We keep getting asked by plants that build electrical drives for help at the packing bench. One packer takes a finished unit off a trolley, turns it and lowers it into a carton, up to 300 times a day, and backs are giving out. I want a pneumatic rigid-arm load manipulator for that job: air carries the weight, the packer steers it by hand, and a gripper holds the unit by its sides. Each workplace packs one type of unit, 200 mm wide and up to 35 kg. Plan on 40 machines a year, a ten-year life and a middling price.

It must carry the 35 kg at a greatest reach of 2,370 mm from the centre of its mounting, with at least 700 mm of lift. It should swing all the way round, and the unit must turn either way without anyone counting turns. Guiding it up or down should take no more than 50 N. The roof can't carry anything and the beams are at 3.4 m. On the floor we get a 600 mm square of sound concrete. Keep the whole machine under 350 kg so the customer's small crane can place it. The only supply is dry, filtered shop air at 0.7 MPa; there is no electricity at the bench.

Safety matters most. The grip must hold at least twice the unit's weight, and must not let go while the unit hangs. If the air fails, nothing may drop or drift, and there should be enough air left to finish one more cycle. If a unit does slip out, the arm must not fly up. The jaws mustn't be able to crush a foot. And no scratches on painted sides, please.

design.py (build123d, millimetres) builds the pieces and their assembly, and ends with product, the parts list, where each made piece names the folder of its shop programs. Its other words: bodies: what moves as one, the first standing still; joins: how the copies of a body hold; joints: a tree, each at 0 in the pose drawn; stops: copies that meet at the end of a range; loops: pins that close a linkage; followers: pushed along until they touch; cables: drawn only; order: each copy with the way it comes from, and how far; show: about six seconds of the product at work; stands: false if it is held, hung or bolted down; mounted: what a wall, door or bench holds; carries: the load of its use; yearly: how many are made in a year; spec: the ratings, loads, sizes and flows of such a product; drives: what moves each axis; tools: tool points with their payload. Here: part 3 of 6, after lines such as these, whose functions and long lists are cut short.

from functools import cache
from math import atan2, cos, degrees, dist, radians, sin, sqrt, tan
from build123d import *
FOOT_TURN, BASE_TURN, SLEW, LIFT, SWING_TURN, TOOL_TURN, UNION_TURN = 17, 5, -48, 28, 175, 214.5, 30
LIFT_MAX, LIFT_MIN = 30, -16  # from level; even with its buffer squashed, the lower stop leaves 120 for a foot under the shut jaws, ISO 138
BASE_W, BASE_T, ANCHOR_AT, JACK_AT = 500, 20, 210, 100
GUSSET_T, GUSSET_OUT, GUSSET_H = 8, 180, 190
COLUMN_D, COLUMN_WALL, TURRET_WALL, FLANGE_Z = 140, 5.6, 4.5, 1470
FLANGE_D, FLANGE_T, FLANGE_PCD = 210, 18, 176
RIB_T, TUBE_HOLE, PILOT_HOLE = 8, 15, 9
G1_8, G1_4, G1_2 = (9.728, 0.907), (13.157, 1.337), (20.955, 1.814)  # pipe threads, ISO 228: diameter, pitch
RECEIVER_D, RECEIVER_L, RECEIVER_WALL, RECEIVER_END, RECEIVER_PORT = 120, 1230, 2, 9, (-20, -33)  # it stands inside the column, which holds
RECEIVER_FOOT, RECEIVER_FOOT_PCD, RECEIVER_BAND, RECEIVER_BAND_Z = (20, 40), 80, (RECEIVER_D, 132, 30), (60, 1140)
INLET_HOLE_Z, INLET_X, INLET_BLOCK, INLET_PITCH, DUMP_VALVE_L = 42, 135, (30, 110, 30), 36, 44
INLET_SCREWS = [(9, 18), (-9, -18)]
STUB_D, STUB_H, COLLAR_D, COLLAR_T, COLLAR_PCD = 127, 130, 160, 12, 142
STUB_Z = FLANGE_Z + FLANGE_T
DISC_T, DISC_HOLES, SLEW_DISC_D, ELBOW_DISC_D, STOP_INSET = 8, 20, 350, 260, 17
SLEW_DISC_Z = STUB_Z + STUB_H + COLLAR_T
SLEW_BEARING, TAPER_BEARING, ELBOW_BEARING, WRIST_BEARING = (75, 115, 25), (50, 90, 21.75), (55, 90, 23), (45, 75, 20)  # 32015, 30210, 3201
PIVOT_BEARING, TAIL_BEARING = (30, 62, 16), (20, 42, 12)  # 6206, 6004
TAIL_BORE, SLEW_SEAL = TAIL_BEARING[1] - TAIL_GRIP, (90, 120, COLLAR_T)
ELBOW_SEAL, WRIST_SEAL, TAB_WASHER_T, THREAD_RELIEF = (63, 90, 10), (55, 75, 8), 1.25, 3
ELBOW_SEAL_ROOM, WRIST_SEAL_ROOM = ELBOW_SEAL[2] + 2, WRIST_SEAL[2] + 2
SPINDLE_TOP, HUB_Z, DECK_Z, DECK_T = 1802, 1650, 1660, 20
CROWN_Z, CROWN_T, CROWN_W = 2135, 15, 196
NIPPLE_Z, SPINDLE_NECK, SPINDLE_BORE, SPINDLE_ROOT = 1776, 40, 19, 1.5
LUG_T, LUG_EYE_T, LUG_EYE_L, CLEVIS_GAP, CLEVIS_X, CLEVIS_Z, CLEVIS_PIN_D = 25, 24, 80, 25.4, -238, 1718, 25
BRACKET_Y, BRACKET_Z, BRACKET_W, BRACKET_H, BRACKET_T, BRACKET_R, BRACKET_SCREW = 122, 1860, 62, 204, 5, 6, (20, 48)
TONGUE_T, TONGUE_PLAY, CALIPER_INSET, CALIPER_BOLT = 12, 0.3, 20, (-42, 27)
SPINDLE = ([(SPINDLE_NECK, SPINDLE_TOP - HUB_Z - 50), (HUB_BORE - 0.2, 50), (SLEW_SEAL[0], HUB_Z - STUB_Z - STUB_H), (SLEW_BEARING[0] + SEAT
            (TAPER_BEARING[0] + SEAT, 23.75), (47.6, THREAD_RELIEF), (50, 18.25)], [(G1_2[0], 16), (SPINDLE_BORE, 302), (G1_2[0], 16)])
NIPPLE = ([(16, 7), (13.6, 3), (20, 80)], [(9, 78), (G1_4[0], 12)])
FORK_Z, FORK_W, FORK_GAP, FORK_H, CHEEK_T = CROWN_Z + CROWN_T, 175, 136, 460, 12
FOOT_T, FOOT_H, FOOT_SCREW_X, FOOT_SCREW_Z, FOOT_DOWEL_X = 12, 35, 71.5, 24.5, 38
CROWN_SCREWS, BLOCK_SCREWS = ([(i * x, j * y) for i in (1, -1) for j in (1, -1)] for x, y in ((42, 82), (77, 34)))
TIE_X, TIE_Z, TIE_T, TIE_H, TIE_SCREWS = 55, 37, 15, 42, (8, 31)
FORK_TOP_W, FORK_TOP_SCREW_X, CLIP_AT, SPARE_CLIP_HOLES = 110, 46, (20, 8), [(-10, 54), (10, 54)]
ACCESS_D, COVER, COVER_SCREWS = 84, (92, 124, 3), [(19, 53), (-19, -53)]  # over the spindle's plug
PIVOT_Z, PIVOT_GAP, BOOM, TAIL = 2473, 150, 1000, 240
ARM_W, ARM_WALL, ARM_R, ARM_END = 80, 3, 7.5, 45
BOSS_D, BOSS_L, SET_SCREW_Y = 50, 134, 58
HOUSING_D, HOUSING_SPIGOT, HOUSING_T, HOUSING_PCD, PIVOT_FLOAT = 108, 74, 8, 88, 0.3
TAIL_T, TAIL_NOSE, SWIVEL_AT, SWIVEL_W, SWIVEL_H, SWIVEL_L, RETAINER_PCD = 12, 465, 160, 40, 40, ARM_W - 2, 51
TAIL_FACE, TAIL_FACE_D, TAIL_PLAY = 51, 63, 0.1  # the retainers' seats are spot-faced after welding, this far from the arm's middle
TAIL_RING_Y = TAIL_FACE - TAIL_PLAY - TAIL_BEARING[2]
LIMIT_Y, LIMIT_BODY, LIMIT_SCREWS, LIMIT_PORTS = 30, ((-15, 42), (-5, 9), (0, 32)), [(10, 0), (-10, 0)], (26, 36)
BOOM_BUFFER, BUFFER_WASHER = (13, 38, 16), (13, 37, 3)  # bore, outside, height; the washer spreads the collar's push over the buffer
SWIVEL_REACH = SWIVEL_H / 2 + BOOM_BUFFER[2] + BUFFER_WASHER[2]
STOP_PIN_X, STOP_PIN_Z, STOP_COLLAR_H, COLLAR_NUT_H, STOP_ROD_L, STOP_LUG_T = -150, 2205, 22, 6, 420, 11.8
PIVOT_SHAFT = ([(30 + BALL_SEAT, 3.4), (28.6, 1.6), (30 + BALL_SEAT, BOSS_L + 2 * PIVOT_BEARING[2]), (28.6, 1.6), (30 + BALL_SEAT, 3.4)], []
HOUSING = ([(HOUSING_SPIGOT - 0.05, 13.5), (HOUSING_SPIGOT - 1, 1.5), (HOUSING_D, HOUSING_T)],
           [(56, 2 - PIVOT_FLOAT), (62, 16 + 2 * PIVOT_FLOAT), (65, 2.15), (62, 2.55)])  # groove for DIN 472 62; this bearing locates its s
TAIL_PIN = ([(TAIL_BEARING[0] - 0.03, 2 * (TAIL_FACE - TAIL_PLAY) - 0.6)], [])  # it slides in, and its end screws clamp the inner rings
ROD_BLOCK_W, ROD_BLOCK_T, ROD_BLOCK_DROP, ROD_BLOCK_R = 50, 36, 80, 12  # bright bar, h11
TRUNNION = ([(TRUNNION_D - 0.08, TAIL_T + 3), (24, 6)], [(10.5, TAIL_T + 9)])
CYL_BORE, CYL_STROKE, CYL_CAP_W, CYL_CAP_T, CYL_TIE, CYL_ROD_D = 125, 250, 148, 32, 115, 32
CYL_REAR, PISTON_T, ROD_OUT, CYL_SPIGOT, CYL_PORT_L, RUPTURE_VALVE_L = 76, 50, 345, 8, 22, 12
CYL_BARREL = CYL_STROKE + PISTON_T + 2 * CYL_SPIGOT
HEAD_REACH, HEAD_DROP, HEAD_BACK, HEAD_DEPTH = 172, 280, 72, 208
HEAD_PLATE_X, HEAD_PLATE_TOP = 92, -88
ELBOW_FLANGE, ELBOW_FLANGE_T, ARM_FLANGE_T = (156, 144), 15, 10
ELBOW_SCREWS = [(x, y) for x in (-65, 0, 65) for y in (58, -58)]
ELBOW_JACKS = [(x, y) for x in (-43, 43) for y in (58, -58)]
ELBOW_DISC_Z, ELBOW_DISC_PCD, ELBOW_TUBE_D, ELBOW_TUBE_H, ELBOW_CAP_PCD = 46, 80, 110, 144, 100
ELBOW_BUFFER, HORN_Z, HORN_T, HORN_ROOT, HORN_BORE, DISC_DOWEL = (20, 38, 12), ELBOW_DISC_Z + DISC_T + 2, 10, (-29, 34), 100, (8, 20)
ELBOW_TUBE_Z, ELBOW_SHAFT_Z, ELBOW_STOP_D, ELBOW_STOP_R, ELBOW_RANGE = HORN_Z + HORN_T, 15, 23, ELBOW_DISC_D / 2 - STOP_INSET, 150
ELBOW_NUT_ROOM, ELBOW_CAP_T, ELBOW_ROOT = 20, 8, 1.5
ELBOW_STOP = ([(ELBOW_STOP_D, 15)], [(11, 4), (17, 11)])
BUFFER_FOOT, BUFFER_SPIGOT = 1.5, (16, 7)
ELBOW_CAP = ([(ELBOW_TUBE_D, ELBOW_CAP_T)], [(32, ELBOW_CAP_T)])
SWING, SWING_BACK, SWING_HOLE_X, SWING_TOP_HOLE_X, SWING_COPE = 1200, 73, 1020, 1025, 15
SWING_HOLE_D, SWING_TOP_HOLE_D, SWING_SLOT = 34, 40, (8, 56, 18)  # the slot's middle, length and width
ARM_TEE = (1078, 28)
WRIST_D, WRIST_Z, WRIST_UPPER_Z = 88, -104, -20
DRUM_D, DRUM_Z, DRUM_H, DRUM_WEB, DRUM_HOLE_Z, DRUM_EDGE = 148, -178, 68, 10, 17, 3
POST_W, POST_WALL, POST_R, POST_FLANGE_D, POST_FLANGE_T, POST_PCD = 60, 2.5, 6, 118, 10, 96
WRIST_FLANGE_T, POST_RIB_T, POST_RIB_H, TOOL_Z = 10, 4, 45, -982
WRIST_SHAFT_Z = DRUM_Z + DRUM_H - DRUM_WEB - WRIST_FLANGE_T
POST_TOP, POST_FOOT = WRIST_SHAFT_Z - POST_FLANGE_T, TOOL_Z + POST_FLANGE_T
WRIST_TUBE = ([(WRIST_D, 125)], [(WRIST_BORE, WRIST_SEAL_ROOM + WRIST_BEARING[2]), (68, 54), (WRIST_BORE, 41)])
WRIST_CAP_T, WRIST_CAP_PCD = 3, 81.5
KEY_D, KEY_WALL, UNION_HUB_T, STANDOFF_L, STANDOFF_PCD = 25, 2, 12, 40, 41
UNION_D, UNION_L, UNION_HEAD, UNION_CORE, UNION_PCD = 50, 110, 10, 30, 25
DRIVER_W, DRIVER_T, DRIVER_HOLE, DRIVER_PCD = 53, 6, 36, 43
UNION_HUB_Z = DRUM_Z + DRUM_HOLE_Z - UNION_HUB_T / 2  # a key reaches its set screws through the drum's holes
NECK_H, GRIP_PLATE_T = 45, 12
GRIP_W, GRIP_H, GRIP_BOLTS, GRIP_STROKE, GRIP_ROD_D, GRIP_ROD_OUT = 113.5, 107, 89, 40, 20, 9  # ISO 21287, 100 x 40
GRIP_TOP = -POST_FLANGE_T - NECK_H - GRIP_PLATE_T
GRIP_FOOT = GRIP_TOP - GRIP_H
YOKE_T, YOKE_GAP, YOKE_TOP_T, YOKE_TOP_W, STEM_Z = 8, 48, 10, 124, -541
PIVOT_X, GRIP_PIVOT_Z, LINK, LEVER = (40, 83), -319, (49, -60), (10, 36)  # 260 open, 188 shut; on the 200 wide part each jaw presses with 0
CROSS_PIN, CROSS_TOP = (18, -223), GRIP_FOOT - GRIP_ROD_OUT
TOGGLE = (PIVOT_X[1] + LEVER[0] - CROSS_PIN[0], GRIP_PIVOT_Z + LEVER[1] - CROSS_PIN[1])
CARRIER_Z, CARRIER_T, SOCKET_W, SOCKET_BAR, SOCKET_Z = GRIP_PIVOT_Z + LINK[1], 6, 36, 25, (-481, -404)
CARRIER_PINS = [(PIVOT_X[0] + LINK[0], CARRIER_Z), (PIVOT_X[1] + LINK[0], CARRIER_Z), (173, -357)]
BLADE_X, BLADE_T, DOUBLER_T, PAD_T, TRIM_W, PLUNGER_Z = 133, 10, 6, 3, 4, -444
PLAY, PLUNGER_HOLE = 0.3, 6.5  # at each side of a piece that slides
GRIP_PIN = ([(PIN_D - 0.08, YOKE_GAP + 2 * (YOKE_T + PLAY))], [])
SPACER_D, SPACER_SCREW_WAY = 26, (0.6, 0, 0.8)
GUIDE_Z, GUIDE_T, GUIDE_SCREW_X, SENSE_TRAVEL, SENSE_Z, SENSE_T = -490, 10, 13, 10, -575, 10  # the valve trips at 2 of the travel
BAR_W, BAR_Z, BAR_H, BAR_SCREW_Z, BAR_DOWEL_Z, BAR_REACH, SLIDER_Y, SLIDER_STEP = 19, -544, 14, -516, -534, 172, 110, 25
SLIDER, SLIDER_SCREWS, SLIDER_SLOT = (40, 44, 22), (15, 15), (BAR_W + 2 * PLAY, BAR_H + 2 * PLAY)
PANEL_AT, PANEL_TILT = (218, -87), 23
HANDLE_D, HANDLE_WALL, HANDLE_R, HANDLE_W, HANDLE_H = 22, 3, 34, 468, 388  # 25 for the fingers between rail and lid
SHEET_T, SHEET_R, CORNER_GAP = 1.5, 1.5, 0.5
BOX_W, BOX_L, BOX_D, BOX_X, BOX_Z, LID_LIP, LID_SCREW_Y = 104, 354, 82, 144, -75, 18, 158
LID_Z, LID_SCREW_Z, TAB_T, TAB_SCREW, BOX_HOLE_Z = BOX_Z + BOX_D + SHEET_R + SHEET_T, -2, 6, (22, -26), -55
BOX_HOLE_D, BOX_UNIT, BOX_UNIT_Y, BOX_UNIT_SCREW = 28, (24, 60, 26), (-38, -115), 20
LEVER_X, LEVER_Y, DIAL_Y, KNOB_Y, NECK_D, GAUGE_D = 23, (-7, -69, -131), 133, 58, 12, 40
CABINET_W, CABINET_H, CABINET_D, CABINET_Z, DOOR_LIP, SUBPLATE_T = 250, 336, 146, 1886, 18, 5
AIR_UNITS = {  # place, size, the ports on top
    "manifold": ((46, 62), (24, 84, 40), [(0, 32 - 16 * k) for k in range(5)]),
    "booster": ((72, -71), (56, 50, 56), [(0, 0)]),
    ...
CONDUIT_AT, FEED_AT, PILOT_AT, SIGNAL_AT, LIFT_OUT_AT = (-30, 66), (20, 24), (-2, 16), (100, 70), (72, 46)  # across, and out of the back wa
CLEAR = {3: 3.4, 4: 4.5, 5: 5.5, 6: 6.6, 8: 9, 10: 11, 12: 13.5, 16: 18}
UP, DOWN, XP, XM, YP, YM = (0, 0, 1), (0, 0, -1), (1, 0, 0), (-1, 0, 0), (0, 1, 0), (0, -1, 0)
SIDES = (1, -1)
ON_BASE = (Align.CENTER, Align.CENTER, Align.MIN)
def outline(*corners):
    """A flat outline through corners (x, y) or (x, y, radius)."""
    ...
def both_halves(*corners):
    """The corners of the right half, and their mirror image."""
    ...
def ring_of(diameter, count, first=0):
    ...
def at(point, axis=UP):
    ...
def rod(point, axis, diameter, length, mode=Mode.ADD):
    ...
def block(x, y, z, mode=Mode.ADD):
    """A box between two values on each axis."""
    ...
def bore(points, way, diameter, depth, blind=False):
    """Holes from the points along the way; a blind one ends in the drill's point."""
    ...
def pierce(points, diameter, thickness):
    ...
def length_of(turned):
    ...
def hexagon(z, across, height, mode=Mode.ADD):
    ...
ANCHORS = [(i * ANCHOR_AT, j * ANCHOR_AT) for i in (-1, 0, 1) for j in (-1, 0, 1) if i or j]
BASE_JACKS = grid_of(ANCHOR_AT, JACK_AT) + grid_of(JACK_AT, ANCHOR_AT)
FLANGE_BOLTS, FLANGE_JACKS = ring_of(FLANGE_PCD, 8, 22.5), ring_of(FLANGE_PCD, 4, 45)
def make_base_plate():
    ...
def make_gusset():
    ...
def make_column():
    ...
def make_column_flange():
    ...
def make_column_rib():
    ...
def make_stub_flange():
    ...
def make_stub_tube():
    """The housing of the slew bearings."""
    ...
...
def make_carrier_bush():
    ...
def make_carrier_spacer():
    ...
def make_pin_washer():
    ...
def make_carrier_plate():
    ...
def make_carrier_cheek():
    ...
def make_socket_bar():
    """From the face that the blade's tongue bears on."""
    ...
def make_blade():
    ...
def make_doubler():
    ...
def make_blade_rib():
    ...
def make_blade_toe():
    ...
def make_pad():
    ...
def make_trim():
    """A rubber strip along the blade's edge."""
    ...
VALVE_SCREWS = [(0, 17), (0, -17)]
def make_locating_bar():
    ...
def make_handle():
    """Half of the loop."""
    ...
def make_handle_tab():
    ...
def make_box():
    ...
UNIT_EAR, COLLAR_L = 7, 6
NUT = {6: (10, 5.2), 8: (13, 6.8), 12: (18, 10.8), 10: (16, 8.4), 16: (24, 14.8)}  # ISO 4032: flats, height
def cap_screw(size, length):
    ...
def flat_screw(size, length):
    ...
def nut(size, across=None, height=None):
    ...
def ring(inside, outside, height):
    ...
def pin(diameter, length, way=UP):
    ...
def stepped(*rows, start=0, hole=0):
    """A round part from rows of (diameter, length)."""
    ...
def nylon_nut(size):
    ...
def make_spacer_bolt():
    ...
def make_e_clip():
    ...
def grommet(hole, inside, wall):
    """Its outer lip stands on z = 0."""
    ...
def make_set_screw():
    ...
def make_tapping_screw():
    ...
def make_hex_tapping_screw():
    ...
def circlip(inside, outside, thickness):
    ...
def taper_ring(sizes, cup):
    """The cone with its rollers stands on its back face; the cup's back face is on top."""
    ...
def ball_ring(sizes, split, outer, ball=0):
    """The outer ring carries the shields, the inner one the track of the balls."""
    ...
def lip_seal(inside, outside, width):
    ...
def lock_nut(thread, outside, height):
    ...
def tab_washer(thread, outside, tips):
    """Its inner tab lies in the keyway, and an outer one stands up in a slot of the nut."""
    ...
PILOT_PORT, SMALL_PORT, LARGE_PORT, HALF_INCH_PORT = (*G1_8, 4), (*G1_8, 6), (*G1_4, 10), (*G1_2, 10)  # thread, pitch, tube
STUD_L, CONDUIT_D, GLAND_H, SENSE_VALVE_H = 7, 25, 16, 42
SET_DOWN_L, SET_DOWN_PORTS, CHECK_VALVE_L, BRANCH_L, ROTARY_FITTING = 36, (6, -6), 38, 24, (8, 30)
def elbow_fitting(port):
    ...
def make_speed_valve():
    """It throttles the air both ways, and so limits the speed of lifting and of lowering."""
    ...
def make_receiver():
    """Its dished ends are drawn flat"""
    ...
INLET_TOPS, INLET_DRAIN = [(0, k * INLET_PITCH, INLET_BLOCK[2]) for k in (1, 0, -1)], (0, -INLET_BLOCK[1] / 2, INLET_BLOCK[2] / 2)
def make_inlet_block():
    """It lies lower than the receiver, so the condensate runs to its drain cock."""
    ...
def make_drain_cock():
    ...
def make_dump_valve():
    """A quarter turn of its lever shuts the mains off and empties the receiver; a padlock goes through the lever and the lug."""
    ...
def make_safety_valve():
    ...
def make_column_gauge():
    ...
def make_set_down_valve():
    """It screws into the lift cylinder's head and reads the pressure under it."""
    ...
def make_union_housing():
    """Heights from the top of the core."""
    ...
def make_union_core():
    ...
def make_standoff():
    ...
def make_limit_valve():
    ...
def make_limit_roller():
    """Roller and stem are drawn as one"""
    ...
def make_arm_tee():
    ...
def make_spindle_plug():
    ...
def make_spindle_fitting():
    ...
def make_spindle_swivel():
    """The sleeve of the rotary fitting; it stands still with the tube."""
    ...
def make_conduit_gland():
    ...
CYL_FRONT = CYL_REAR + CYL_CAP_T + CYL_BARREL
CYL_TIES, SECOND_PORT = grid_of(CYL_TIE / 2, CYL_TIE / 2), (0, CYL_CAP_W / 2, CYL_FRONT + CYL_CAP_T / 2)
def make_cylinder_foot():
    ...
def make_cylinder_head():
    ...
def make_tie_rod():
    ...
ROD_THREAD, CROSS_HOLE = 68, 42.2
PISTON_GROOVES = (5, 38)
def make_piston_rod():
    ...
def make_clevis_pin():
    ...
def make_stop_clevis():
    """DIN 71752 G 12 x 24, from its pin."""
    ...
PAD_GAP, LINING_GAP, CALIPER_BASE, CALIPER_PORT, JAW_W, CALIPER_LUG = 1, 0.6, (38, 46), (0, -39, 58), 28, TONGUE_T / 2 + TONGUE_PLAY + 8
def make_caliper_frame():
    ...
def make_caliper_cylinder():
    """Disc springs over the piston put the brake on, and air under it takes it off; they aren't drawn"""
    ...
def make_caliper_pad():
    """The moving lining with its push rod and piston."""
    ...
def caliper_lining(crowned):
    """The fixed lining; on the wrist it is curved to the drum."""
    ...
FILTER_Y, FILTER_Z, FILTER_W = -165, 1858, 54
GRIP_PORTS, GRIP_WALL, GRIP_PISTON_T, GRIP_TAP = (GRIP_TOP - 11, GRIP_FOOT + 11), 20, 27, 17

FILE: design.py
def make_grip_cylinder():
    w = GRIP_W / 2
    with BuildPart() as p:
        extrude(Plane.XY.offset(GRIP_FOOT) * outline(*both_halves((w, -w, 9), (w, w, 9))), GRIP_H)
        with PolarLocations(w, 4):
            with Locations((0, 27, GRIP_FOOT), (0, -27, GRIP_FOOT)):
                Box(6, 4, GRIP_H, align=ON_BASE, mode=Mode.SUBTRACT)
            with Locations((0, 37, GRIP_FOOT), (0, -37, GRIP_FOOT)):
                Box(3, 2, GRIP_H, align=ON_BASE, mode=Mode.SUBTRACT)
        bore([(0, 0, GRIP_FOOT + GRIP_WALL)], UP, 100, GRIP_STROKE + GRIP_PISTON_T)
        bore([(0, 0, GRIP_FOOT)], UP, GRIP_ROD_D + 0.1, GRIP_WALL)
        for z, way in ((GRIP_TOP, DOWN), (GRIP_FOOT, UP)):
            bore([(x, y, z) for x, y in GRIP_SCREWS], way, 10, GRIP_TAP)
        for z, way in zip(GRIP_PORTS, (DOWN, UP)):
            bore([(w, 0, z)], XM, SMALL_PORT[0], 8)
            bore([(w, 0, z)], XM, 5, 18)
            bore([(w - 15, 0, z)], way, 5, 10)
    return p.part


def make_grip_rod():
    with BuildPart() as p:
        add(stepped((GRIP_ROD_D, GRIP_ROD_OUT + GRIP_WALL + GRIP_STROKE), (99.9, GRIP_PISTON_T), start=CROSS_TOP))
        bore([(0, 0, CROSS_TOP)], UP, 12, 20)
    return p.part


def make_plunger_body():
    with BuildPart() as p:
        add(stepped((6, 7), (12, 6), (12, 22), (6, 14), start=-13))
        hexagon(0, 18, 7)
        hexagon(14, 14, 6)
    return p.part


def make_plunger_knob():
    with BuildPart() as p:
        revolve(Plane.XZ * outline((0, 36), (7, 36), (7, 47), (13, 50), (13, 56, 3), (0, 57)), Axis.Z)
    return p.part


def make_sense_valve():
    """It stands over the head of the sensing pin; without a part, its air leaves by the port on top."""
    with BuildPart() as p:
        block((-12, 12), (-23, 23), (0, 4))
        block((-14, 14), (-12, 12), (0, SENSE_VALVE_H))
        rod((0, 0, SENSE_VALVE_H), UP, 9, COLLAR_L)
        bore([(0, 0, 0)], UP, 18, SENSE_TRAVEL + 9)
        bore([(0, 0, 0)], UP, 6.1, SENSE_TRAVEL + 26)
        pierce(VALVE_SCREWS, CLEAR[4], 4)
        for s in SIDES:
            bore([(s * 14, 0, 26)], (-s, 0, 0), PILOT_PORT[0], 8)
    return p.part


def panel_neck():
    rod((0, 0, 0), DOWN, NECK_D, SHEET_T + 8)


def make_lever_head():
    """A thumb lever that reaches toward the handle, along x."""
    with BuildPart() as p:
        panel_neck()
        hexagon(0, 15, 5)
        rod((0, 0, 5), UP, 10, 6)
        rod((0, 0, 9), (24, 0, 13), 6, 26)
        with Locations(at((28, 0, 23), (-8, 0, 24))):
            Cylinder(10, 5)
    return p.part


def make_selector_knob():
    with BuildPart() as p:
        rod((0, 0, 8), UP, 26, 5)
        extrude(Plane.XY.offset(13) * outline((-13, -5, 4), (17, -3, 2), (17, 3, 2), (-13, 5, 4)), 12)
    return p.part


@cache
def panel_valve(depth):
    """The valve behind a lid; its operator's neck screws into it."""
    with BuildPart() as p:
        block((-10, 10), (-16, 16), (0, -depth))
        bore([(0, 0, 0)], DOWN, NECK_D, 10)
    return p.part


def make_gauge():
    with BuildPart() as p:
        add(stepped((GAUGE_D, 24), (52, 5), start=-24))
        bore([(0, 0, 5)], DOWN, 43, 3)
        rod((0, 0, 2), UP, 5, 2.5)
        block((-16, 0), (-0.7, 0.7), (3.5, 4.3))
    return p.part


THROUGH_Z = {"manifold": 28, "booster": LIFT_OUT_AT[1] - SHEET_T - SUBPLATE_T, "blocker": LIFT_OUT_AT[1] - SHEET_T - SUBPLATE_T}  # the ports for tube 10


@cache
def air_unit(name, knob=()):
    """A valve, regulator or manifold on a foot with two holes, with push-in ports; knob: its place and height."""
    _, (width, depth, height), ports = AIR_UNITS[name]
    feet = width / 2 + UNIT_EAR
    with BuildPart() as p:
        block((-feet - 6, feet + 6), (-6, 6), (0, 4))
        Box(width, depth, height, align=ON_BASE)
        for x, y in ports:
            rod((x, y, height), UP, 9, COLLAR_L)
        if knob:
            rod((knob[0], 0, height), UP, 14, knob[1])
        if name in THROUGH_Z:
            rod((0, -depth / 2 - COLLAR_L, THROUGH_Z[name]), YP, 17, depth + 2 * COLLAR_L)
        pierce([(s * feet, 0) for s in SIDES], CLEAR[4], 4)
    return p.part


def make_box_unit():
    """A valve or the manifold on a box's floor."""
    with BuildPart() as p:
        Box(*BOX_UNIT, align=ON_BASE)
        pierce([(0, s * BOX_UNIT_SCREW) for s in SIDES], 4, 9)
    return p.part


# ---- Where the links stand
def upright(y):
    """Stands a flat piece in x and z, with its underside at y and its thickness toward -y."""
    return Pos(0, y, 0) * Rot(90, 0, 0)


def laid(point, x, z):
    return Plane(origin=point, x_dir=x, z_dir=z).location


def tail_point(distance, lift):
    return (-distance * cos(radians(lift)), PIVOT_Z - distance * sin(radians(lift)))


def strut(foot, distance, lift):
    """Length and lean of a rod from a pin on the turret to a pin of the tail."""
    x, z = tail_point(distance, lift)
    return dist(foot, (x, z)), degrees(atan2(x - foot[0], z - foot[1]))


(CYL_L, CYL_LEAN), CYL_SHORT, CYL_LONG = (strut((CLEVIS_X, CLEVIS_Z), TAIL, a) for a in (LIFT, LIFT_MAX, LIFT_MIN))
(STOP_L, STOP_LEAN), STOP_SHORT, STOP_LONG = (strut((STOP_PIN_X, STOP_PIN_Z), SWIVEL_AT, a) for a in (LIFT, LIFT_MAX, LIFT_MIN))
BASE = Rot(0, 0, BASE_TURN)
FOOT = Rot(0, 0, FOOT_TURN)
PLATE = FOOT * Rot(0, 0, 45)
TURRET = Rot(0, 0, SLEW)
FORK = TURRET * Pos(0, 0, FORK_Z)
UPPER, LOWER = (TURRET * Pos(0, 0, z) * Rot(0, -LIFT, 0) for z in (PIVOT_Z, PIVOT_Z - PIVOT_GAP))
HEAD = UPPER * Pos(BOOM, 0, 0) * Rot(0, LIFT, 0)
ELBOW = HEAD * Pos(HEAD_REACH, 0, -HEAD_DROP)
ARM = ELBOW * Rot(0, 0, SWING_TURN - SLEW)
WRIST = ARM * Pos(SWING, 0, 0)
POST = WRIST * Rot(0, 0, TOOL_TURN - SWING_TURN)
TOOL = POST * Pos(0, 0, TOOL_Z)
JAWS = [TOOL, TOOL * Rot(0, 0, 180)]
PANEL = TOOL * laid((PANEL_AT[0], 0, PANEL_AT[1]), YP, (cos(radians(PANEL_TILT)), 0, sin(radians(PANEL_TILT))))
BOXES = [PANEL * Pos(s * BOX_X, -HANDLE_H / 2, 0) for s in (-1, 1)]
LIDS = [box * Pos(0, 0, LID_Z) for box in BOXES]
CABINET = TURRET * laid((0, BRACKET_Y, CABINET_Z), XM, YP)
UNITS = CABINET * Pos(0, 0, SHEET_T + SUBPLATE_T)
FILTER = TURRET * Pos(0, FILTER_Y, FILTER_Z)
BARREL = TURRET * Pos(CLEVIS_X, 0, CLEVIS_Z) * Rot(0, CYL_LEAN, 0)
CLEVIS_PIN = BARREL * upright(0) * Rot(0, 0, 30)
ROD_EYE = BARREL * Pos(0, 0, CYL_L)
PISTON = ROD_EYE * Pos(0, 0, 41 - ROD_BLOCK_DROP - ROD_THREAD - ROD_OUT - PISTON_T)
STOP_ROD = TURRET * Pos(STOP_PIN_X, 0, STOP_PIN_Z) * Rot(0, STOP_LEAN, 0)
SWIVEL_EYE = STOP_ROD * Pos(0, 0, STOP_L)
TAIL_EYE = UPPER * Pos(-TAIL, 0, 0)
PIVOTS = [TURRET * Pos(0, 0, PIVOT_Z), TURRET * Pos(0, 0, PIVOT_Z - PIVOT_GAP), HEAD, HEAD * Pos(0, 0, -PIVOT_GAP)]
BOSSES = [UPPER, LOWER, UPPER * Pos(BOOM, 0, 0), LOWER * Pos(BOOM, 0, 0)]
CALIPERS = [TURRET * Pos(SLEW_DISC_D / 2 - CALIPER_INSET, 0, SLEW_DISC_Z + DISC_T / 2), ELBOW * Pos(ELBOW_DISC_D / 2 - CALIPER_INSET, 0, ELBOW_DISC_Z + DISC_T / 2),
            WRIST * laid(((DISC_T - DRUM_D) / 2, 0, DRUM_Z + CALIPER_INSET), DOWN, XM)]


def outward(frame, y):
    """A place on each side of a frame, y from its middle, with z pointing out."""
    return [frame * laid((0, s * y, 0), (-s, 0, 0), (0, s, 0)) for s in (-1, 1)]


def on_each(frames, *places):
    return [frame * place for frame in frames for place in places]


def spots(frame, points, z, axis=UP):
    return [frame * at((x, y, z), axis) for x, y in points]


def sideways(frame, points, y):
    """Screws along y at points (x, z), on both sides."""
    return [frame * at((x, s * y, z), (0, s, 0)) for s in (-1, 1) for x, z in points]


def ribs(frame, radius, z, thickness, count=4):
    return [frame * Rot(0, 0, k * 360 / count) * Pos(radius, 0, z) * upright(thickness / 2) for k in range(count)]


def post_ribs(frame):
    """Two ribs meet a face squarely, four at a slant."""
    slant = (POST_W / 2 + POST_RIB_T / 2 * cos(radians(60))) / sin(radians(60))
    return [frame * Rot(0, 0, 60 * k) * Pos(slant if k % 3 else POST_W / 2, 0, 0) * upright(POST_RIB_T / 2) for k in range(6)]


FLIP = Rot(180, 0, 0)

INLET, RECEIVER, COLUMN_HOLE = PLATE * Pos(INLET_X, 0, BASE_T), PLATE * Pos(0, 0, BASE_T + RECEIVER_FOOT[1]), PLATE * at((COLUMN_D / 2, 0, INLET_HOLE_Z), XP)
MAINS, RECEIVER_TOP = INLET * Pos(INLET_TOPS[0]) * Pos(0, 0, DUMP_VALVE_L) * Rot(0, 0, 15), RECEIVER * Pos(0, 0, RECEIVER_L)
UNION, UNION_SLEEVE = (frame * Pos(0, 0, UNION_HUB_Z - STANDOFF_L) for frame in (WRIST * Rot(0, 0, UNION_TURN), POST))
HUB_SCREW_AT = [UNION * at((x * KEY_D / UNION_D, y * KEY_D / UNION_D, STANDOFF_L + UNION_HUB_T / 2), (x, y, 0)) * Pos(0, 0, 10) for x, y in HUB_SCREWS]
LIMIT = SWIVEL_EYE * Pos(0, LIMIT_Y, SWIVEL_H / 2)
WRIST_TOP, TEE = WRIST * Pos(0, 0, WRIST_Z + length_of(WRIST_TUBE)), ARM * Pos(*ARM_TEE)
UNIT_AT = {name: UNITS * Pos(*place) for name, (place, _, _) in AIR_UNITS.items()}
PIVOT_SIDES = [place for pivot in PIVOTS for place in outward(pivot, BOSS_L / 2)]
TAIL_SIDES, EYE_SIDES = outward(TAIL_EYE, TAIL_RING_Y), outward(ROD_EYE, TAIL_RING_Y)
SLEW_HIGH, SLEW_LOW, SPINDLE_FOOT = (TURRET * Pos(0, 0, z) * FLIP for z in (STUB_Z + STUB_H, STUB_Z, SPINDLE_TOP - length_of(SPINDLE)))
ELBOW_LOW, ELBOW_HIGH = ARM * Pos(0, 0, ELBOW_TUBE_Z + ELBOW_SEAL_ROOM), ARM * Pos(0, 0, ELBOW_TUBE_Z + ELBOW_TUBE_H - ELBOW_NUT_ROOM)
WRIST_LOW, WRIST_HIGH = POST * Pos(0, 0, WRIST_Z + WRIST_SEAL_ROOM), POST * Pos(0, 0, WRIST_UPPER_Z + WRIST_BEARING[2])
TAPERS = [SLEW_LOW * FLIP, ELBOW_HIGH * FLIP]
ELBOW_STOP_AT = ARM * Pos(-ELBOW_STOP_R, 0, ELBOW_DISC_Z)
YOKE_PINS = [jaw * Pos(x, 0, GRIP_PIVOT_Z) for jaw in JAWS for x in PIVOT_X]
JAW_PINS = [jaw * Pos(x, 0, z) for jaw in JAWS for x, z in CARRIER_PINS]
SPACERS = [p * laid((0, 0, 0), SPACER_SCREW_WAY, YM) for p in JAW_PINS[2::3]]
TOGGLE_PINS = [jaw * Pos(CROSS_PIN[0] + k * TOGGLE[0], 0, CROSS_PIN[1] + k * TOGGLE[1]) for jaw in JAWS for k in (0, 1)]
YOKE_FACE, PIN_END = YOKE_GAP / 2 + YOKE_T, length_of(GRIP_PIN) / 2
BLADES = [jaw * laid((BLADE_X, 0, 0), YP, XP) for jaw in JAWS]
SENSOR, GUIDE = TOOL * Pos(0, 0, SENSE_Z), TOOL * Pos(0, 0, GUIDE_Z)
BARS = [TOOL * Rot(0, 0, 90), TOOL * Rot(0, 0, -90)]
SLIDER_AT = TOOL * Pos(0, -SLIDER_Y, BAR_Z - PLAY)
PLUNGERS = [*(TOOL * at((s * (BLADE_X + BLADE_T / 2), SOCKET_W / 2 + CARRIER_T, PLUNGER_Z), YP) for s in SIDES), SLIDER_AT * Pos(0, 0, SLIDER[2])]
CLAMP_AT = TOOL * laid((PANEL_AT[0], 0, PANEL_AT[1]), YP, XP)
LEVERS = [LIDS[0] * Pos(-LEVER_X, y, 0) * Rot(0, 0, 180) for y in LEVER_Y[::2]] + [LIDS[1] * Pos(LEVER_X, y, 0) for y in LEVER_Y]
INDICATOR, SELECTOR, GAUGE, GRIP_KNOB = (lid_face * Pos(0, y, 0) for lid_face in LIDS for y in (DIAL_Y, KNOB_Y))
BOX_ENDS = [box * at((k * TAB_SCREW[0], s * BOX_L / 2, TAB_SCREW[1]), (0, s, 0)) for box in BOXES for s in SIDES for k in SIDES]
BOX_HOLES = [box * at((0, BOX_L / 2, BOX_HOLE_Z), YP) for box in BOXES]
CABINET_HOLES = [CABINET * at((x, s * CABINET_H / 2, z), (0, s, 0)) for (x, z), s in ((FEED_AT, 1), (LIFT_OUT_AT, -1), (SIGNAL_AT, 1))]
BOX_UNITS = [box * Pos(0, y, BOX_Z + SHEET_T) for box in BOXES for y in BOX_UNIT_Y]
LID_SIDES = [[box * at((s * side * (BOX_W / 2 + SHEET_T), k * LID_SCREW_Y, LID_SCREW_Z), (s * side, 0, 0)) for box, side in zip(BOXES, (-1, 1)) for k in SIDES] for s in (-1, 1)]  # inner, outer
TOOL_BOLTS, TOOL_STUDS = [POST_SCREWS[k] for k in (0, 2, 4, 5)], [POST_SCREWS[k] for k in (1, 3)]
GLANDS = [CABINET * at((CONDUIT_AT[0], CABINET_H / 2, CONDUIT_AT[1]), YP), ELBOW * Pos(0, 0, ELBOW_TUBE_Z + ELBOW_TUBE_H + length_of(ELBOW_CAP))]
CLIP = FORK * Pos(*CLIP_AT, FORK_H) * Rot(0, 0, -62)
NIPPLE_AT, TUBE_ELBOW = TURRET * at((SPINDLE_NECK / 2 - 10, 0, NIPPLE_Z), XP), TURRET * Pos(60, -60, 1945) * Rot(0, 0, 55)
LARGE_FITTINGS = [TURRET * laid((SPINDLE_NECK / 2 - 10 + length_of(NIPPLE), 0, NIPPLE_Z), (0, -0.6, 0.8), XP),
                  FILTER * laid((-FILTER_W / 2, 0, 0), YP, XM), FILTER * laid((FILTER_W / 2, 0, 0), (0, 0.96, 0.28), XP), RECEIVER_TOP * Pos(*RECEIVER_PORT), RECEIVER * FLIP]
SMALL_FITTINGS = [TOOL * laid((GRIP_W / 2, 0, z), (0, -1, 0), XP) for z in GRIP_PORTS]
PILOT_FITTINGS = [*(c * laid(CALIPER_PORT, (-0.5, 0, 0.87), YM) for c in CALIPERS[:2]), CALIPERS[2] * laid(CALIPER_PORT, (-0.7, 0, 0.7), YM),
                  *(GUIDE * laid((s * 14, 0, GUIDE_T + 26), UP, (s, 0, 0)) for s in SIDES)]
THROTTLE = BARREL * laid((-CYL_CAP_W / 2, 0, CYL_FRONT + CYL_CAP_T / 2), DOWN, XM)
SET_DOWN = BARREL * laid(SECOND_PORT, DOWN, YP)


if __name__ == "__main__":
    base_gusset, column_rib, stub_rib, fork_cheek, fork_tie, arm, boss = make_gusset(), make_column_rib(), make_stub_rib(), make_fork_cheek(), make_fork_tie(), make_arm(), make_boss()
    bracket, tail_plate, pivot_shaft, pivot_housing, retainer, head_cheek = make_bracket(), make_tail_plate(), make_pivot_shaft(), make_pivot_housing(), make_retainer(), make_head_cheek()
    tail_washer, tail_spacer, trunnion, stop_collar, head_plate, stop_horn = make_tail_washer(), make_tail_spacer(), make_trunnion(), make_stop_collar(), make_head_plate(), make_stop_horn()
    arm_rib, post_flange, post_rib, neck_leg, yoke, yoke_rib = make_arm_rib(), make_post_flange(), make_post_rib(), make_neck_leg(), make_yoke(), make_yoke_rib()
    toggle, link, lever, grip_pin, yoke_bush, carrier_bush, pin_washer = make_toggle(), make_link(), make_lever(), make_grip_pin(), make_yoke_bush(), make_carrier_bush(), make_pin_washer()
    carrier_plate, carrier_cheek, socket_bar, blade, doubler = make_carrier_plate(), make_carrier_cheek(), make_socket_bar(), make_blade(), make_doubler()
    blade_rib, blade_toe, pad, trim, handle, handle_tab, box = make_blade_rib(), make_blade_toe(), make_pad(), make_trim(), make_handle(), make_handle_tab(), make_box()
    toggle_pin, caliper_frame, caliper_cylinder, caliper_pad, tie_rod, gland = make_toggle_pin(), make_caliper_frame(), make_caliper_cylinder(), make_caliper_pad(), make_tie_rod(), make_conduit_gland()
    set_screw, tapping_screw, hex_screw, plunger_body, plunger_knob, lever_head = make_set_screw(), make_tapping_screw(), make_hex_tapping_screw(), make_plunger_body(), make_plunger_knob(), make_lever_head()
    floating_housing, standoff, e_clip, box_unit, locating_bar = make_floating_housing(), make_standoff(), make_e_clip(), make_box_unit(), make_locating_bar()
    carrier_spacer, spacer_bolt = make_carrier_spacer(), make_spacer_bolt()
    assembly = Compound(children=[
        PLATE * make_base_plate(),  # Base plate
        PLATE * Pos(0, 0, BASE_T) * make_column(),  # Column
        RECEIVER * make_receiver(),  # Receiver
        *[p * stepped(RECEIVER_FOOT) for p in spots(PLATE, ring_of(RECEIVER_FOOT_PCD, 3, 60), BASE_T)],  # Receiver foot
        *[RECEIVER * Pos(0, 0, z) * ring(*RECEIVER_BAND) for z in RECEIVER_BAND_Z],  # Receiver band
        COLUMN_HOLE * grommet(TUBE_HOLE, 10.4, COLUMN_WALL + 0.4),  # Column grommet
        INLET * make_inlet_block(),  # Inlet block
        *[p * cap_screw(5, 40) for p in spots(INLET, INLET_SCREWS, INLET_BLOCK[2])],  # Inlet screw
        INLET * Pos(INLET_TOPS[0]) * Rot(0, 0, -90) * make_dump_valve(),  # Dump valve
        MAINS * elbow_fitting(LARGE_PORT),  # Inlet valve
        INLET * laid(INLET_DRAIN, XP, YM) * make_drain_cock(),  # Drain cock
        INLET * Pos(INLET_TOPS[1]) * make_safety_valve(),  # Safety valve
        INLET * Pos(INLET_TOPS[2]) * make_column_gauge(),  # Column gauge
        *[p * base_gusset for p in ribs(FOOT, COLUMN_D / 2, BASE_T, GUSSET_T)],  # Gusset
        BASE * Pos(0, 0, FLANGE_Z - FLANGE_T) * make_column_flange(),  # Column flange
        *[p * column_rib for p in ribs(BASE, COLUMN_D / 2, FLANGE_Z - FLANGE_T, RIB_T)],  # Column rib
        *[p * pin(16, 50, DOWN) for p in spots(PLATE, ANCHORS, 50)],  # Anchor stud
        *[p * ring(17, 30, 3) for p in spots(PLATE, ANCHORS, BASE_T)],  # Anchor washer
        *[p * nut(16) for p in spots(PLATE, ANCHORS, BASE_T + 3)],  # Anchor nut
        *[p * cap_screw(16, 50) for p in spots(PLATE, BASE_JACKS, 50)],  # Base jack
        *[p * nut(16) for p in spots(PLATE, BASE_JACKS, BASE_T)],  # Base jack nut
        BASE * Pos(0, 0, FLANGE_Z) * make_stub_flange(),  # Stub flange
        BASE * Rot(0, 0, 160) * Pos(0, 0, STUB_Z) * make_stub_tube(),  # Stub tube
        *[p * stub_rib for p in ribs(BASE, STUB_D / 2, STUB_Z, RIB_T)],  # Stub rib
        BASE * Pos(0, 0, STUB_Z + STUB_H) * make_stub_collar(),  # Stub collar
        TURRET * Pos(0, 0, SPINDLE_TOP) * FLIP * make_spindle(),  # Spindle
        *[p * cap_screw(12, 60) for p in spots(BASE, FLANGE_BOLTS, FLANGE_Z - FLANGE_T, DOWN)],  # Flange bolt
        *[p * nut(12) for p in spots(BASE, FLANGE_BOLTS, STUB_Z)],  # Flange nut
        *[p * cap_screw(12, 45) for p in spots(BASE, FLANGE_JACKS, FLANGE_Z + 45)],  # Flange jack
        *[p * nut(12) for p in spots(BASE, FLANGE_JACKS, STUB_Z)],  # Flange jack nut
        BASE * Pos(0, 0, SLEW_DISC_Z) * make_slew_disc(),  # Slew disc
        *[p * flat_screw(6, 20) for p in spots(BASE, ring_of(COLLAR_PCD, 8, 22.5), SLEW_DISC_Z + DISC_T)],  # Slew disc screw
        SPINDLE_FOOT * make_spindle_fitting(),  # Spindle fitting
        SPINDLE_FOOT * Pos(0, 0, ROTARY_FITTING[0]) * make_spindle_swivel(),  # Spindle swivel
        Pos(0, 0, SPINDLE_TOP) * make_spindle_plug(),  # Spindle plug
        SLEW_HIGH * taper_ring(SLEW_BEARING, False),  # Slew cone
        SLEW_HIGH * taper_ring(SLEW_BEARING, True),  # Slew cup
        *[p * taper_ring(TAPER_BEARING, False) for p in TAPERS],  # Taper cone
        *[p * taper_ring(TAPER_BEARING, True) for p in TAPERS],  # Taper cup
        ELBOW_LOW * taper_ring(ELBOW_BEARING, False),  # Elbow cone
        ELBOW_LOW * taper_ring(ELBOW_BEARING, True),  # Elbow cup
        *[p * tab_washer(50, 70, 74) for p in (SLEW_LOW, ELBOW_HIGH)],  # Tab washer
        *[p * Pos(0, 0, TAB_WASHER_T) * lock_nut(50, 70, 11) for p in (SLEW_LOW, ELBOW_HIGH)],  # Lock nut
        Pos(0, 0, SLEW_DISC_Z) * FLIP * lip_seal(*SLEW_SEAL),  # Slew seal
        TURRET * Pos(0, 0, DECK_Z) * make_deck(),  # Deck
        TURRET * Pos(0, 0, DECK_Z + DECK_T) * make_turret_tube(),  # Turret tube
        TURRET * Pos(0, 0, HUB_Z) * make_lower_hub(),  # Lower hub
        TURRET * Pos(0, 0, CROWN_Z) * make_crown(),  # Crown
        TURRET * Pos(0, 0, DECK_Z + DECK_T) * upright(LUG_T / 2) * make_cylinder_lug(),  # Cylinder lug
        *[TURRET * laid((0, s * BRACKET_Y, BRACKET_Z), (s, 0, 0), (0, -s, 0)) * bracket for s in SIDES],  # Bracket
        CALIPERS[0] * upright(TONGUE_T / 2) * make_slew_tongue(),  # Slew tongue
        NIPPLE_AT * make_nipple(),  # Nipple
        FORK * make_fork_foot(),  # Fork foot
        FORK * Pos(0, 0, FOOT_H) * make_slew_cover(),  # Slew cover
        *[p * cap_screw(5, 10) for p in spots(FORK, COVER_SCREWS, FOOT_H + COVER[2])],  # Cover screw
        *[p * cap_screw(10, 25) for p in spots(TURRET, CROWN_SCREWS, CROWN_Z, DOWN)],  # Crown screw
        *[p * cap_screw(10, 35) for p in spots(TURRET, BLOCK_SCREWS, CROWN_Z, DOWN)],  # Block screw
        *[FORK * upright(y) * fork_cheek for y in (-FORK_GAP / 2, FORK_GAP / 2 + CHEEK_T)],  # Fork cheek
        *[FORK * laid((s * TIE_X - TIE_T / 2, 0, TIE_Z), YP, XP) * fork_tie for s in SIDES],  # Fork tie
        FORK * Pos(0, 0, FORK_H - CHEEK_T) * make_fork_top(),  # Fork top
        TURRET * Pos(STOP_PIN_X, 0, STOP_PIN_Z) * upright(STOP_LUG_T / 2) * make_stop_lug(),  # Stop lug
        *[p * cap_screw(10, 25) for p in sideways(FORK, [(k * FOOT_SCREW_X, FOOT_SCREW_Z) for k in (-1, 0, 1)], FORK_GAP / 2 + CHEEK_T)],  # Cheek screw
        *[p * pin(6, 24) for p in sideways(FORK, [(k * FOOT_DOWEL_X, FOOT_SCREW_Z) for k in SIDES], FORK_GAP / 2 - CHEEK_T)],  # Cheek dowel
        *[p * cap_screw(6, 25) for p in sideways(FORK, [(k * TIE_X, TIE_Z + z) for k in SIDES for z in TIE_SCREWS], FORK_GAP / 2 + CHEEK_T)],  # Tie screw
        *[p * cap_screw(6, 25) for p in sideways(FORK, [(k * FORK_TOP_SCREW_X, FORK_H - CHEEK_T / 2) for k in (-1, 0, 1)], FORK_GAP / 2 + CHEEK_T)],  # Top screw
        *[p * upright(0) * arm for p in (UPPER, LOWER)],  # Boom arm
        *[p * laid((0, -BOSS_L / 2, 0), (s, 0, 0), YP) * boss for p, s in zip(BOSSES, (-1, -1, 1, 1))],  # Boss
        *[p * at((s * (PIVOT_BEARING[0] / 2 + 10), SET_SCREW_Y, 0), (s, 0, 0)) * set_screw for p, s in zip(BOSSES, (-1, -1, 1, 1))],  # Set screw
        *[p * set_screw for p in HUB_SCREW_AT],  # Set screw
        *[UPPER * laid((0, s * ARM_W / 2, 0), XP, (0, s, 0)) * tail_plate for s in (-1, 1)],  # Tail plate
        *[p * upright(length_of(PIVOT_SHAFT) / 2) * pivot_shaft for p in BOSSES],  # Pivot shaft
        *[p * Pos(0, 0, -2) * pivot_housing for p in PIVOT_SIDES[::2]],  # Pivot housing
        *[p * Pos(0, 0, -4) * floating_housing for p in PIVOT_SIDES[1::2]],  # Floating housing
        *[p * ball_ring(PIVOT_BEARING, 40, False, 9.5) for p in PIVOT_SIDES],  # Pivot inner ring
        *[p * ball_ring(PIVOT_BEARING, 40, True, 9.5) for p in PIVOT_SIDES],  # Pivot outer ring
        *[p * Pos(0, 0, PIVOT_BEARING[2]) * circlip(28.6, 36, 1.5) for p in PIVOT_SIDES],  # Shaft circlip
        *[p * Pos(0, 0, PIVOT_BEARING[2] + PIVOT_FLOAT) * circlip(56, 65, 2) for p in PIVOT_SIDES[::2]],  # Bore circlip
        *[p * cap_screw(6, 16) for side in PIVOT_SIDES for p in spots(side, ring_of(HOUSING_PCD, 6, 90), length_of(HOUSING) - 2)],  # Housing screw
        *[p * ball_ring(TAIL_BEARING, 27, False) for p in EYE_SIDES],  # Tail inner ring
        *[p * ball_ring(TAIL_BEARING, 27, True) for p in TAIL_SIDES],  # Tail outer ring
        *[p * retainer for p in outward(TAIL_EYE, TAIL_FACE)],  # Retainer
        *[p * cap_screw(4, 12) for side in outward(TAIL_EYE, TAIL_FACE) for p in spots(side, ring_of(RETAINER_PCD, 4, 45), 3)],  # Retainer screw
        ROD_EYE * upright(length_of(TAIL_PIN) / 2) * make_tail_pin(),  # Tail pin
        *[p * tail_spacer for p in outward(ROD_EYE, ROD_BLOCK_T / 2)],  # Tail spacer
        *[p * Pos(0, 0, TAIL_BEARING[2]) * tail_washer for p in EYE_SIDES],  # Tail washer
        *[p * Pos(0, 0, TAIL_BEARING[2] + 5) * cap_screw(8, 20) for p in EYE_SIDES],  # Tail screw
        ROD_EYE * upright(ROD_BLOCK_T / 2) * make_rod_block(),  # Rod block
        ROD_EYE * Pos(0, 0, -ROD_BLOCK_DROP - 13.5) * nut(27, 41, 13.5),  # Rod nut
        BARREL * make_cylinder_foot(),  # Cylinder foot
        BARREL * Pos(0, 0, CYL_REAR + CYL_CAP_T) * ring(CYL_BORE, 134, CYL_BARREL),  # Cylinder barrel
        BARREL * make_cylinder_head(),  # Cylinder head
        *[p * tie_rod for p in spots(BARREL, CYL_TIES, 0)],  # Tie rod
        BARREL * Pos(0, 0, CYL_FRONT + 4) * ring(CYL_ROD_D + 0.06, 38, 40),  # Rod bush
        BARREL * Pos(0, 0, CYL_FRONT + 48) * ring(CYL_ROD_D - 1.6, 42, 8),  # Rod seal
        PISTON * make_piston_rod(),  # Piston rod
        *[PISTON * Pos(0, 0, z) * ring(110, CYL_BORE + 1.6, 7) for z in PISTON_GROOVES],  # Piston seal
        PISTON * Pos(0, 0, 18) * ring(121, CYL_BORE - 0.1, 14),  # Guide ring
        CLEVIS_PIN * Pos(0, 0, -49) * make_clevis_pin(),  # Clevis pin
        *[CLEVIS_PIN * at((-17.5, 0, s * CROSS_HOLE), XP) * pin(4, 35) for s in SIDES],  # Cross pin
        THROTTLE * Pos(0, 0, -CYL_PORT_L) * ring(10, G1_2[0], RUPTURE_VALVE_L),  # Rupture valve
        THROTTLE * make_speed_valve(),  # Speed valve
        SET_DOWN * make_set_down_valve(),  # Set down valve
        BARREL * at((-CYL_CAP_W / 2, 0, CYL_REAR + CYL_CAP_T / 2), XM) * stepped((HALF_INCH_PORT[0], STUD_L), (24, 3), (8, 4), start=-STUD_L),  # Breather
        STOP_ROD * make_stop_clevis(),  # Stop clevis
        STOP_ROD * at((0, -12, 0), YM) * cap_screw(12, 40),  # Stop bolt
        STOP_ROD * at((0, 12, 0), YP) * nylon_nut(12),  # Stop bolt nut
        STOP_ROD * Pos(0, 0, STOP_ROD_L + 26) * pin(12, STOP_ROD_L, DOWN),  # Stop rod
        STOP_ROD * Pos(0, 0, 48) * nut(12),  # Stop rod nut

        *[STOP_ROD * Pos(0, 0, STOP_SHORT[0] - SWIVEL_REACH - k * STOP_COLLAR_H) * stop_collar for k in (1, 2)],  # Stop collar
        *[STOP_ROD * Pos(0, 0, STOP_LONG[0] + SWIVEL_REACH + k * (STOP_COLLAR_H + COLLAR_NUT_H)) * stop_collar for k in (0, 1)],  # Stop collar
        STOP_ROD * Pos(0, 0, STOP_LONG[0] + SWIVEL_REACH + STOP_COLLAR_H) * nut(12, NUT[12][0], COLLAR_NUT_H),  # Collar nut
        SWIVEL_EYE * laid((0, -SWIVEL_L / 2, 0), UP, YP) * make_swivel(),  # Swivel
        *[SWIVEL_EYE * Pos(0, 0, z) * ring(*BOOM_BUFFER) for z in (BUFFER_WASHER[2] - SWIVEL_REACH, SWIVEL_H / 2)],  # Boom buffer
        *[SWIVEL_EYE * Pos(0, 0, z) * ring(*BUFFER_WASHER) for z in (-SWIVEL_REACH, SWIVEL_REACH - BUFFER_WASHER[2])],  # Buffer washer
        LIMIT * make_limit_valve(),  # Limit valve
        LIMIT * make_limit_roller(),  # Limit roller
        *[p * cap_screw(4, 40) for p in spots(LIMIT, LIMIT_SCREWS, LIMIT_BODY[2][1])],  # Limit screw
        *[p * trunnion for p in outward(SWIVEL_EYE, SWIVEL_L / 2)],  # Trunnion
        *[p * cap_screw(10, 35) for p in outward(SWIVEL_EYE, SWIVEL_L / 2 + length_of(TRUNNION))],  # Trunnion screw
        *[HEAD * upright(y) * head_cheek for y in (-FORK_GAP / 2, FORK_GAP / 2 + CHEEK_T)],  # Head cheek
        *[HEAD * Pos(0, 0, z) * head_plate for z in (-HEAD_DEPTH + 8, HEAD_PLATE_TOP - CHEEK_T)],  # Head plate
        HEAD * laid((HEAD_PLATE_X - RIB_T, 0, 0), YP, XP) * make_head_back(),  # Head back
        HEAD * Pos(0, 0, -PIVOT_GAP / 2) * upright(FORK_GAP / 2) * make_head_tie(),  # Head tie
        ELBOW * Pos(0, 0, ELBOW_TUBE_Z) * make_elbow_tube(),  # Elbow tube
        CALIPERS[1] * upright(TONGUE_T / 2) * make_elbow_tongue(),  # Elbow tongue
        *[p * stop_horn for p in (ELBOW * Pos(0, 0, HORN_Z), ELBOW * Pos(0, 0, HORN_Z + HORN_T) * FLIP)],  # Stop horn
        ELBOW * Pos(0, 0, ELBOW_TUBE_Z) * lip_seal(*ELBOW_SEAL),  # Elbow seal
        ELBOW * Pos(0, 0, ELBOW_TUBE_Z + ELBOW_TUBE_H) * make_elbow_cap(),  # Elbow cap
        *[p * cap_screw(4, 16) for p in spots(ELBOW, ring_of(ELBOW_CAP_PCD, 4, 45), ELBOW_TUBE_Z + ELBOW_TUBE_H + ELBOW_CAP_T)],  # Cap screw
        ARM * Pos(0, 0, ELBOW_SHAFT_Z) * make_elbow_shaft(),  # Elbow shaft
        ARM * Pos(0, 0, ARM_FLANGE_T) * make_elbow_flange(),  # Elbow flange
        ARM * Pos(0, 0, ELBOW_DISC_Z) * make_elbow_disc(),  # Elbow disc
        *[p * cap_screw(8, 20) for p in spots(ARM, DISC_SCREWS, ELBOW_DISC_Z + DISC_T)],  # Elbow disc screw
        *[p * pin(*DISC_DOWEL) for p in spots(ARM, DISC_DOWELS, ELBOW_DISC_Z + DISC_T - DISC_DOWEL[1])],  # Elbow disc dowel
        ELBOW_STOP_AT * FLIP * make_elbow_stop(),  # Elbow stop
        ELBOW_STOP_AT * FLIP * Pos(0, 0, ELBOW_STOP[1][0][1]) * cap_screw(10, 25),  # Elbow stop screw
        ELBOW_STOP_AT * Pos(0, 0, DISC_T - BUFFER_SPIGOT[1]) * make_buffer_post(),  # Buffer post
        ELBOW_STOP_AT * Pos(0, 0, DISC_T + BUFFER_FOOT) * ring(*ELBOW_BUFFER),  # Elbow buffer
        ARM * Pos(0, 0, -ARM_W / 2) * make_swing_arm(),  # Swing arm
        ARM * laid((-SWING_BACK - 3, 0, -ARM_W / 2), YP, XP) * make_swing_end(),  # Swing end
        ARM * make_arm_flange(),  # Arm flange
        *[ARM * laid((x - s * 2.5, s * ARM_W / 2, 0), (0, s, 0), (s, 0, 0)) * arm_rib for s in SIDES for x in (-26, 26)],  # Arm rib
        *[p * ring(13, 20, 2) for p in spots(ARM, ELBOW_SCREWS, 0, DOWN)],  # Arm washer
        *[p * cap_screw(12, 25) for p in spots(ARM, ELBOW_SCREWS, -2, DOWN)],  # Arm screw
        *[p * cap_screw(10, 30) for p in spots(ARM, ELBOW_JACKS, ARM_FLANGE_T - 30, DOWN)],  # Arm jack
        *[p * Rot(0, 0, 90) * nut(10) for p in spots(ARM, ELBOW_JACKS, -NUT[10][1])],  # Arm jack nut
        WRIST * Pos(0, 0, WRIST_Z) * make_wrist_tube(),  # Wrist tube
        CALIPERS[2] * upright(TONGUE_T / 2) * make_wrist_tongue(),  # Wrist tongue
        WRIST * Pos(0, 0, WRIST_Z) * lip_seal(*WRIST_SEAL),  # Wrist seal
        *[p * taper_ring(WRIST_BEARING, False) for p in (WRIST_LOW, WRIST_HIGH * FLIP)],  # Wrist cone
        *[p * taper_ring(WRIST_BEARING, True) for p in (WRIST_LOW, WRIST_HIGH * FLIP)],  # Wrist cup
        WRIST_HIGH * tab_washer(45, 65, 69),  # Wrist washer
        WRIST_HIGH * Pos(0, 0, TAB_WASHER_T) * lock_nut(45, 65, 10),  # Wrist nut
        WRIST_TOP * make_wrist_cap(),  # Wrist cap
        WRIST * Pos(0, 0, UNION_HUB_Z) * make_union_key(),  # Union key
        *[p * cap_screw(3, 8) for p in spots(WRIST_TOP, WRIST_CAP_SCREWS, WRIST_CAP_T)],  # Wrist cap screw
        WRIST_TOP * Pos(0, 0, WRIST_CAP_T) * stepped((KEY_D - 2 * KEY_WALL + 0.4, 8), (30, 2.5), start=-8, hole=18.5),  # Wrist grommet
        ARM * Pos(SWING_TOP_HOLE_X, 0, 0) * grommet(SWING_TOP_HOLE_D, 35, ARM_WALL),  # Arm grommet
        TEE * make_arm_tee(),  # Arm tee
        TEE * Pos(0, 0, 4) * cap_screw(4, 8),  # Tee screw
        POST * Pos(0, 0, WRIST_SHAFT_Z) * make_wrist_shaft(),  # Wrist shaft
        UNION_SLEEVE * make_union_housing(),  # Union housing
        UNION * make_union_core(),  # Union core
        *[p * standoff for p in spots(UNION, STANDOFFS, 0)],  # Standoff
        UNION * Pos(0, 0, STANDOFF_L) * make_union_hub(),  # Union hub
        *[p * cap_screw(4, 20) for p in spots(UNION, STANDOFFS, STANDOFF_L + UNION_HUB_T)],  # Hub screw
        UNION_SLEEVE * Pos(0, 0, -UNION_L - DRIVER_T) * make_union_driver(),  # Union driver
        *[p * cap_screw(3, 12) for p in spots(UNION_SLEEVE, DRIVER_SCREWS, -UNION_L - DRIVER_T, DOWN)],  # Driver screw
        POST * Pos(0, 0, DRUM_Z) * make_drum(),  # Drum
        *[p * cap_screw(8, 30) for p in spots(POST, POST_SCREWS, POST_TOP, DOWN)],  # Drum screw
        POST * Pos(0, 0, POST_FOOT) * make_post(),  # Post
        *[POST * Pos(0, 0, z) * post_flange for z in (POST_TOP, TOOL_Z)],  # Post flange
        TOOL * Pos(0, 0, -POST_FLANGE_T) * make_neck_flange(),  # Neck flange
        *[p * post_rib for p in post_ribs(POST * Pos(0, 0, POST_TOP) * FLIP) + post_ribs(POST * Pos(0, 0, POST_FOOT))],  # Post rib
        *[p * caliper_frame for p in CALIPERS],  # Caliper frame
        *[p * caliper_cylinder for p in CALIPERS],  # Caliper cylinder
        *[p * caliper_pad for p in CALIPERS],  # Caliper pad
        *[p * caliper_lining(False) for p in CALIPERS[:2]],  # Disc lining
        CALIPERS[2] * caliper_lining(True),  # Drum lining
        CALIPERS[0] * at((6, 0, -18), DOWN) * stepped((18, 3), (24, 10)),  # Lining adjuster
        *[p * at((0, -36, 94.5), YM) * stepped((10, 3), (7, 2)) for p in CALIPERS],  # Caliper vent
        *[p * at((CALIPER_BOLT[0], -CALIPER_LUG, CALIPER_BOLT[1]), YM) * cap_screw(8, 40) for p in CALIPERS],  # Caliper bolt
        *[p * at((CALIPER_BOLT[0], CALIPER_LUG, CALIPER_BOLT[1]), YP) * nylon_nut(8) for p in CALIPERS],  # Caliper nut
        *[p * cap_screw(8, 30) for p in spots(TOOL, TOOL_BOLTS, POST_FLANGE_T)],  # Tool bolt
        *[p * pin(8, 80, DOWN) for p in spots(TOOL, TOOL_STUDS, 36)],  # Tool stud
        *[p * nut(8) for p in spots(TOOL, TOOL_BOLTS + TOOL_STUDS, -POST_FLANGE_T - NUT[8][1]) + spots(TOOL, TOOL_STUDS, POST_FLANGE_T)],  # Tool nut
        *[p * neck_leg for p in ribs(TOOL, 0, GRIP_TOP + GRIP_PLATE_T, RIB_T, 6)[1::2]],  # Neck leg
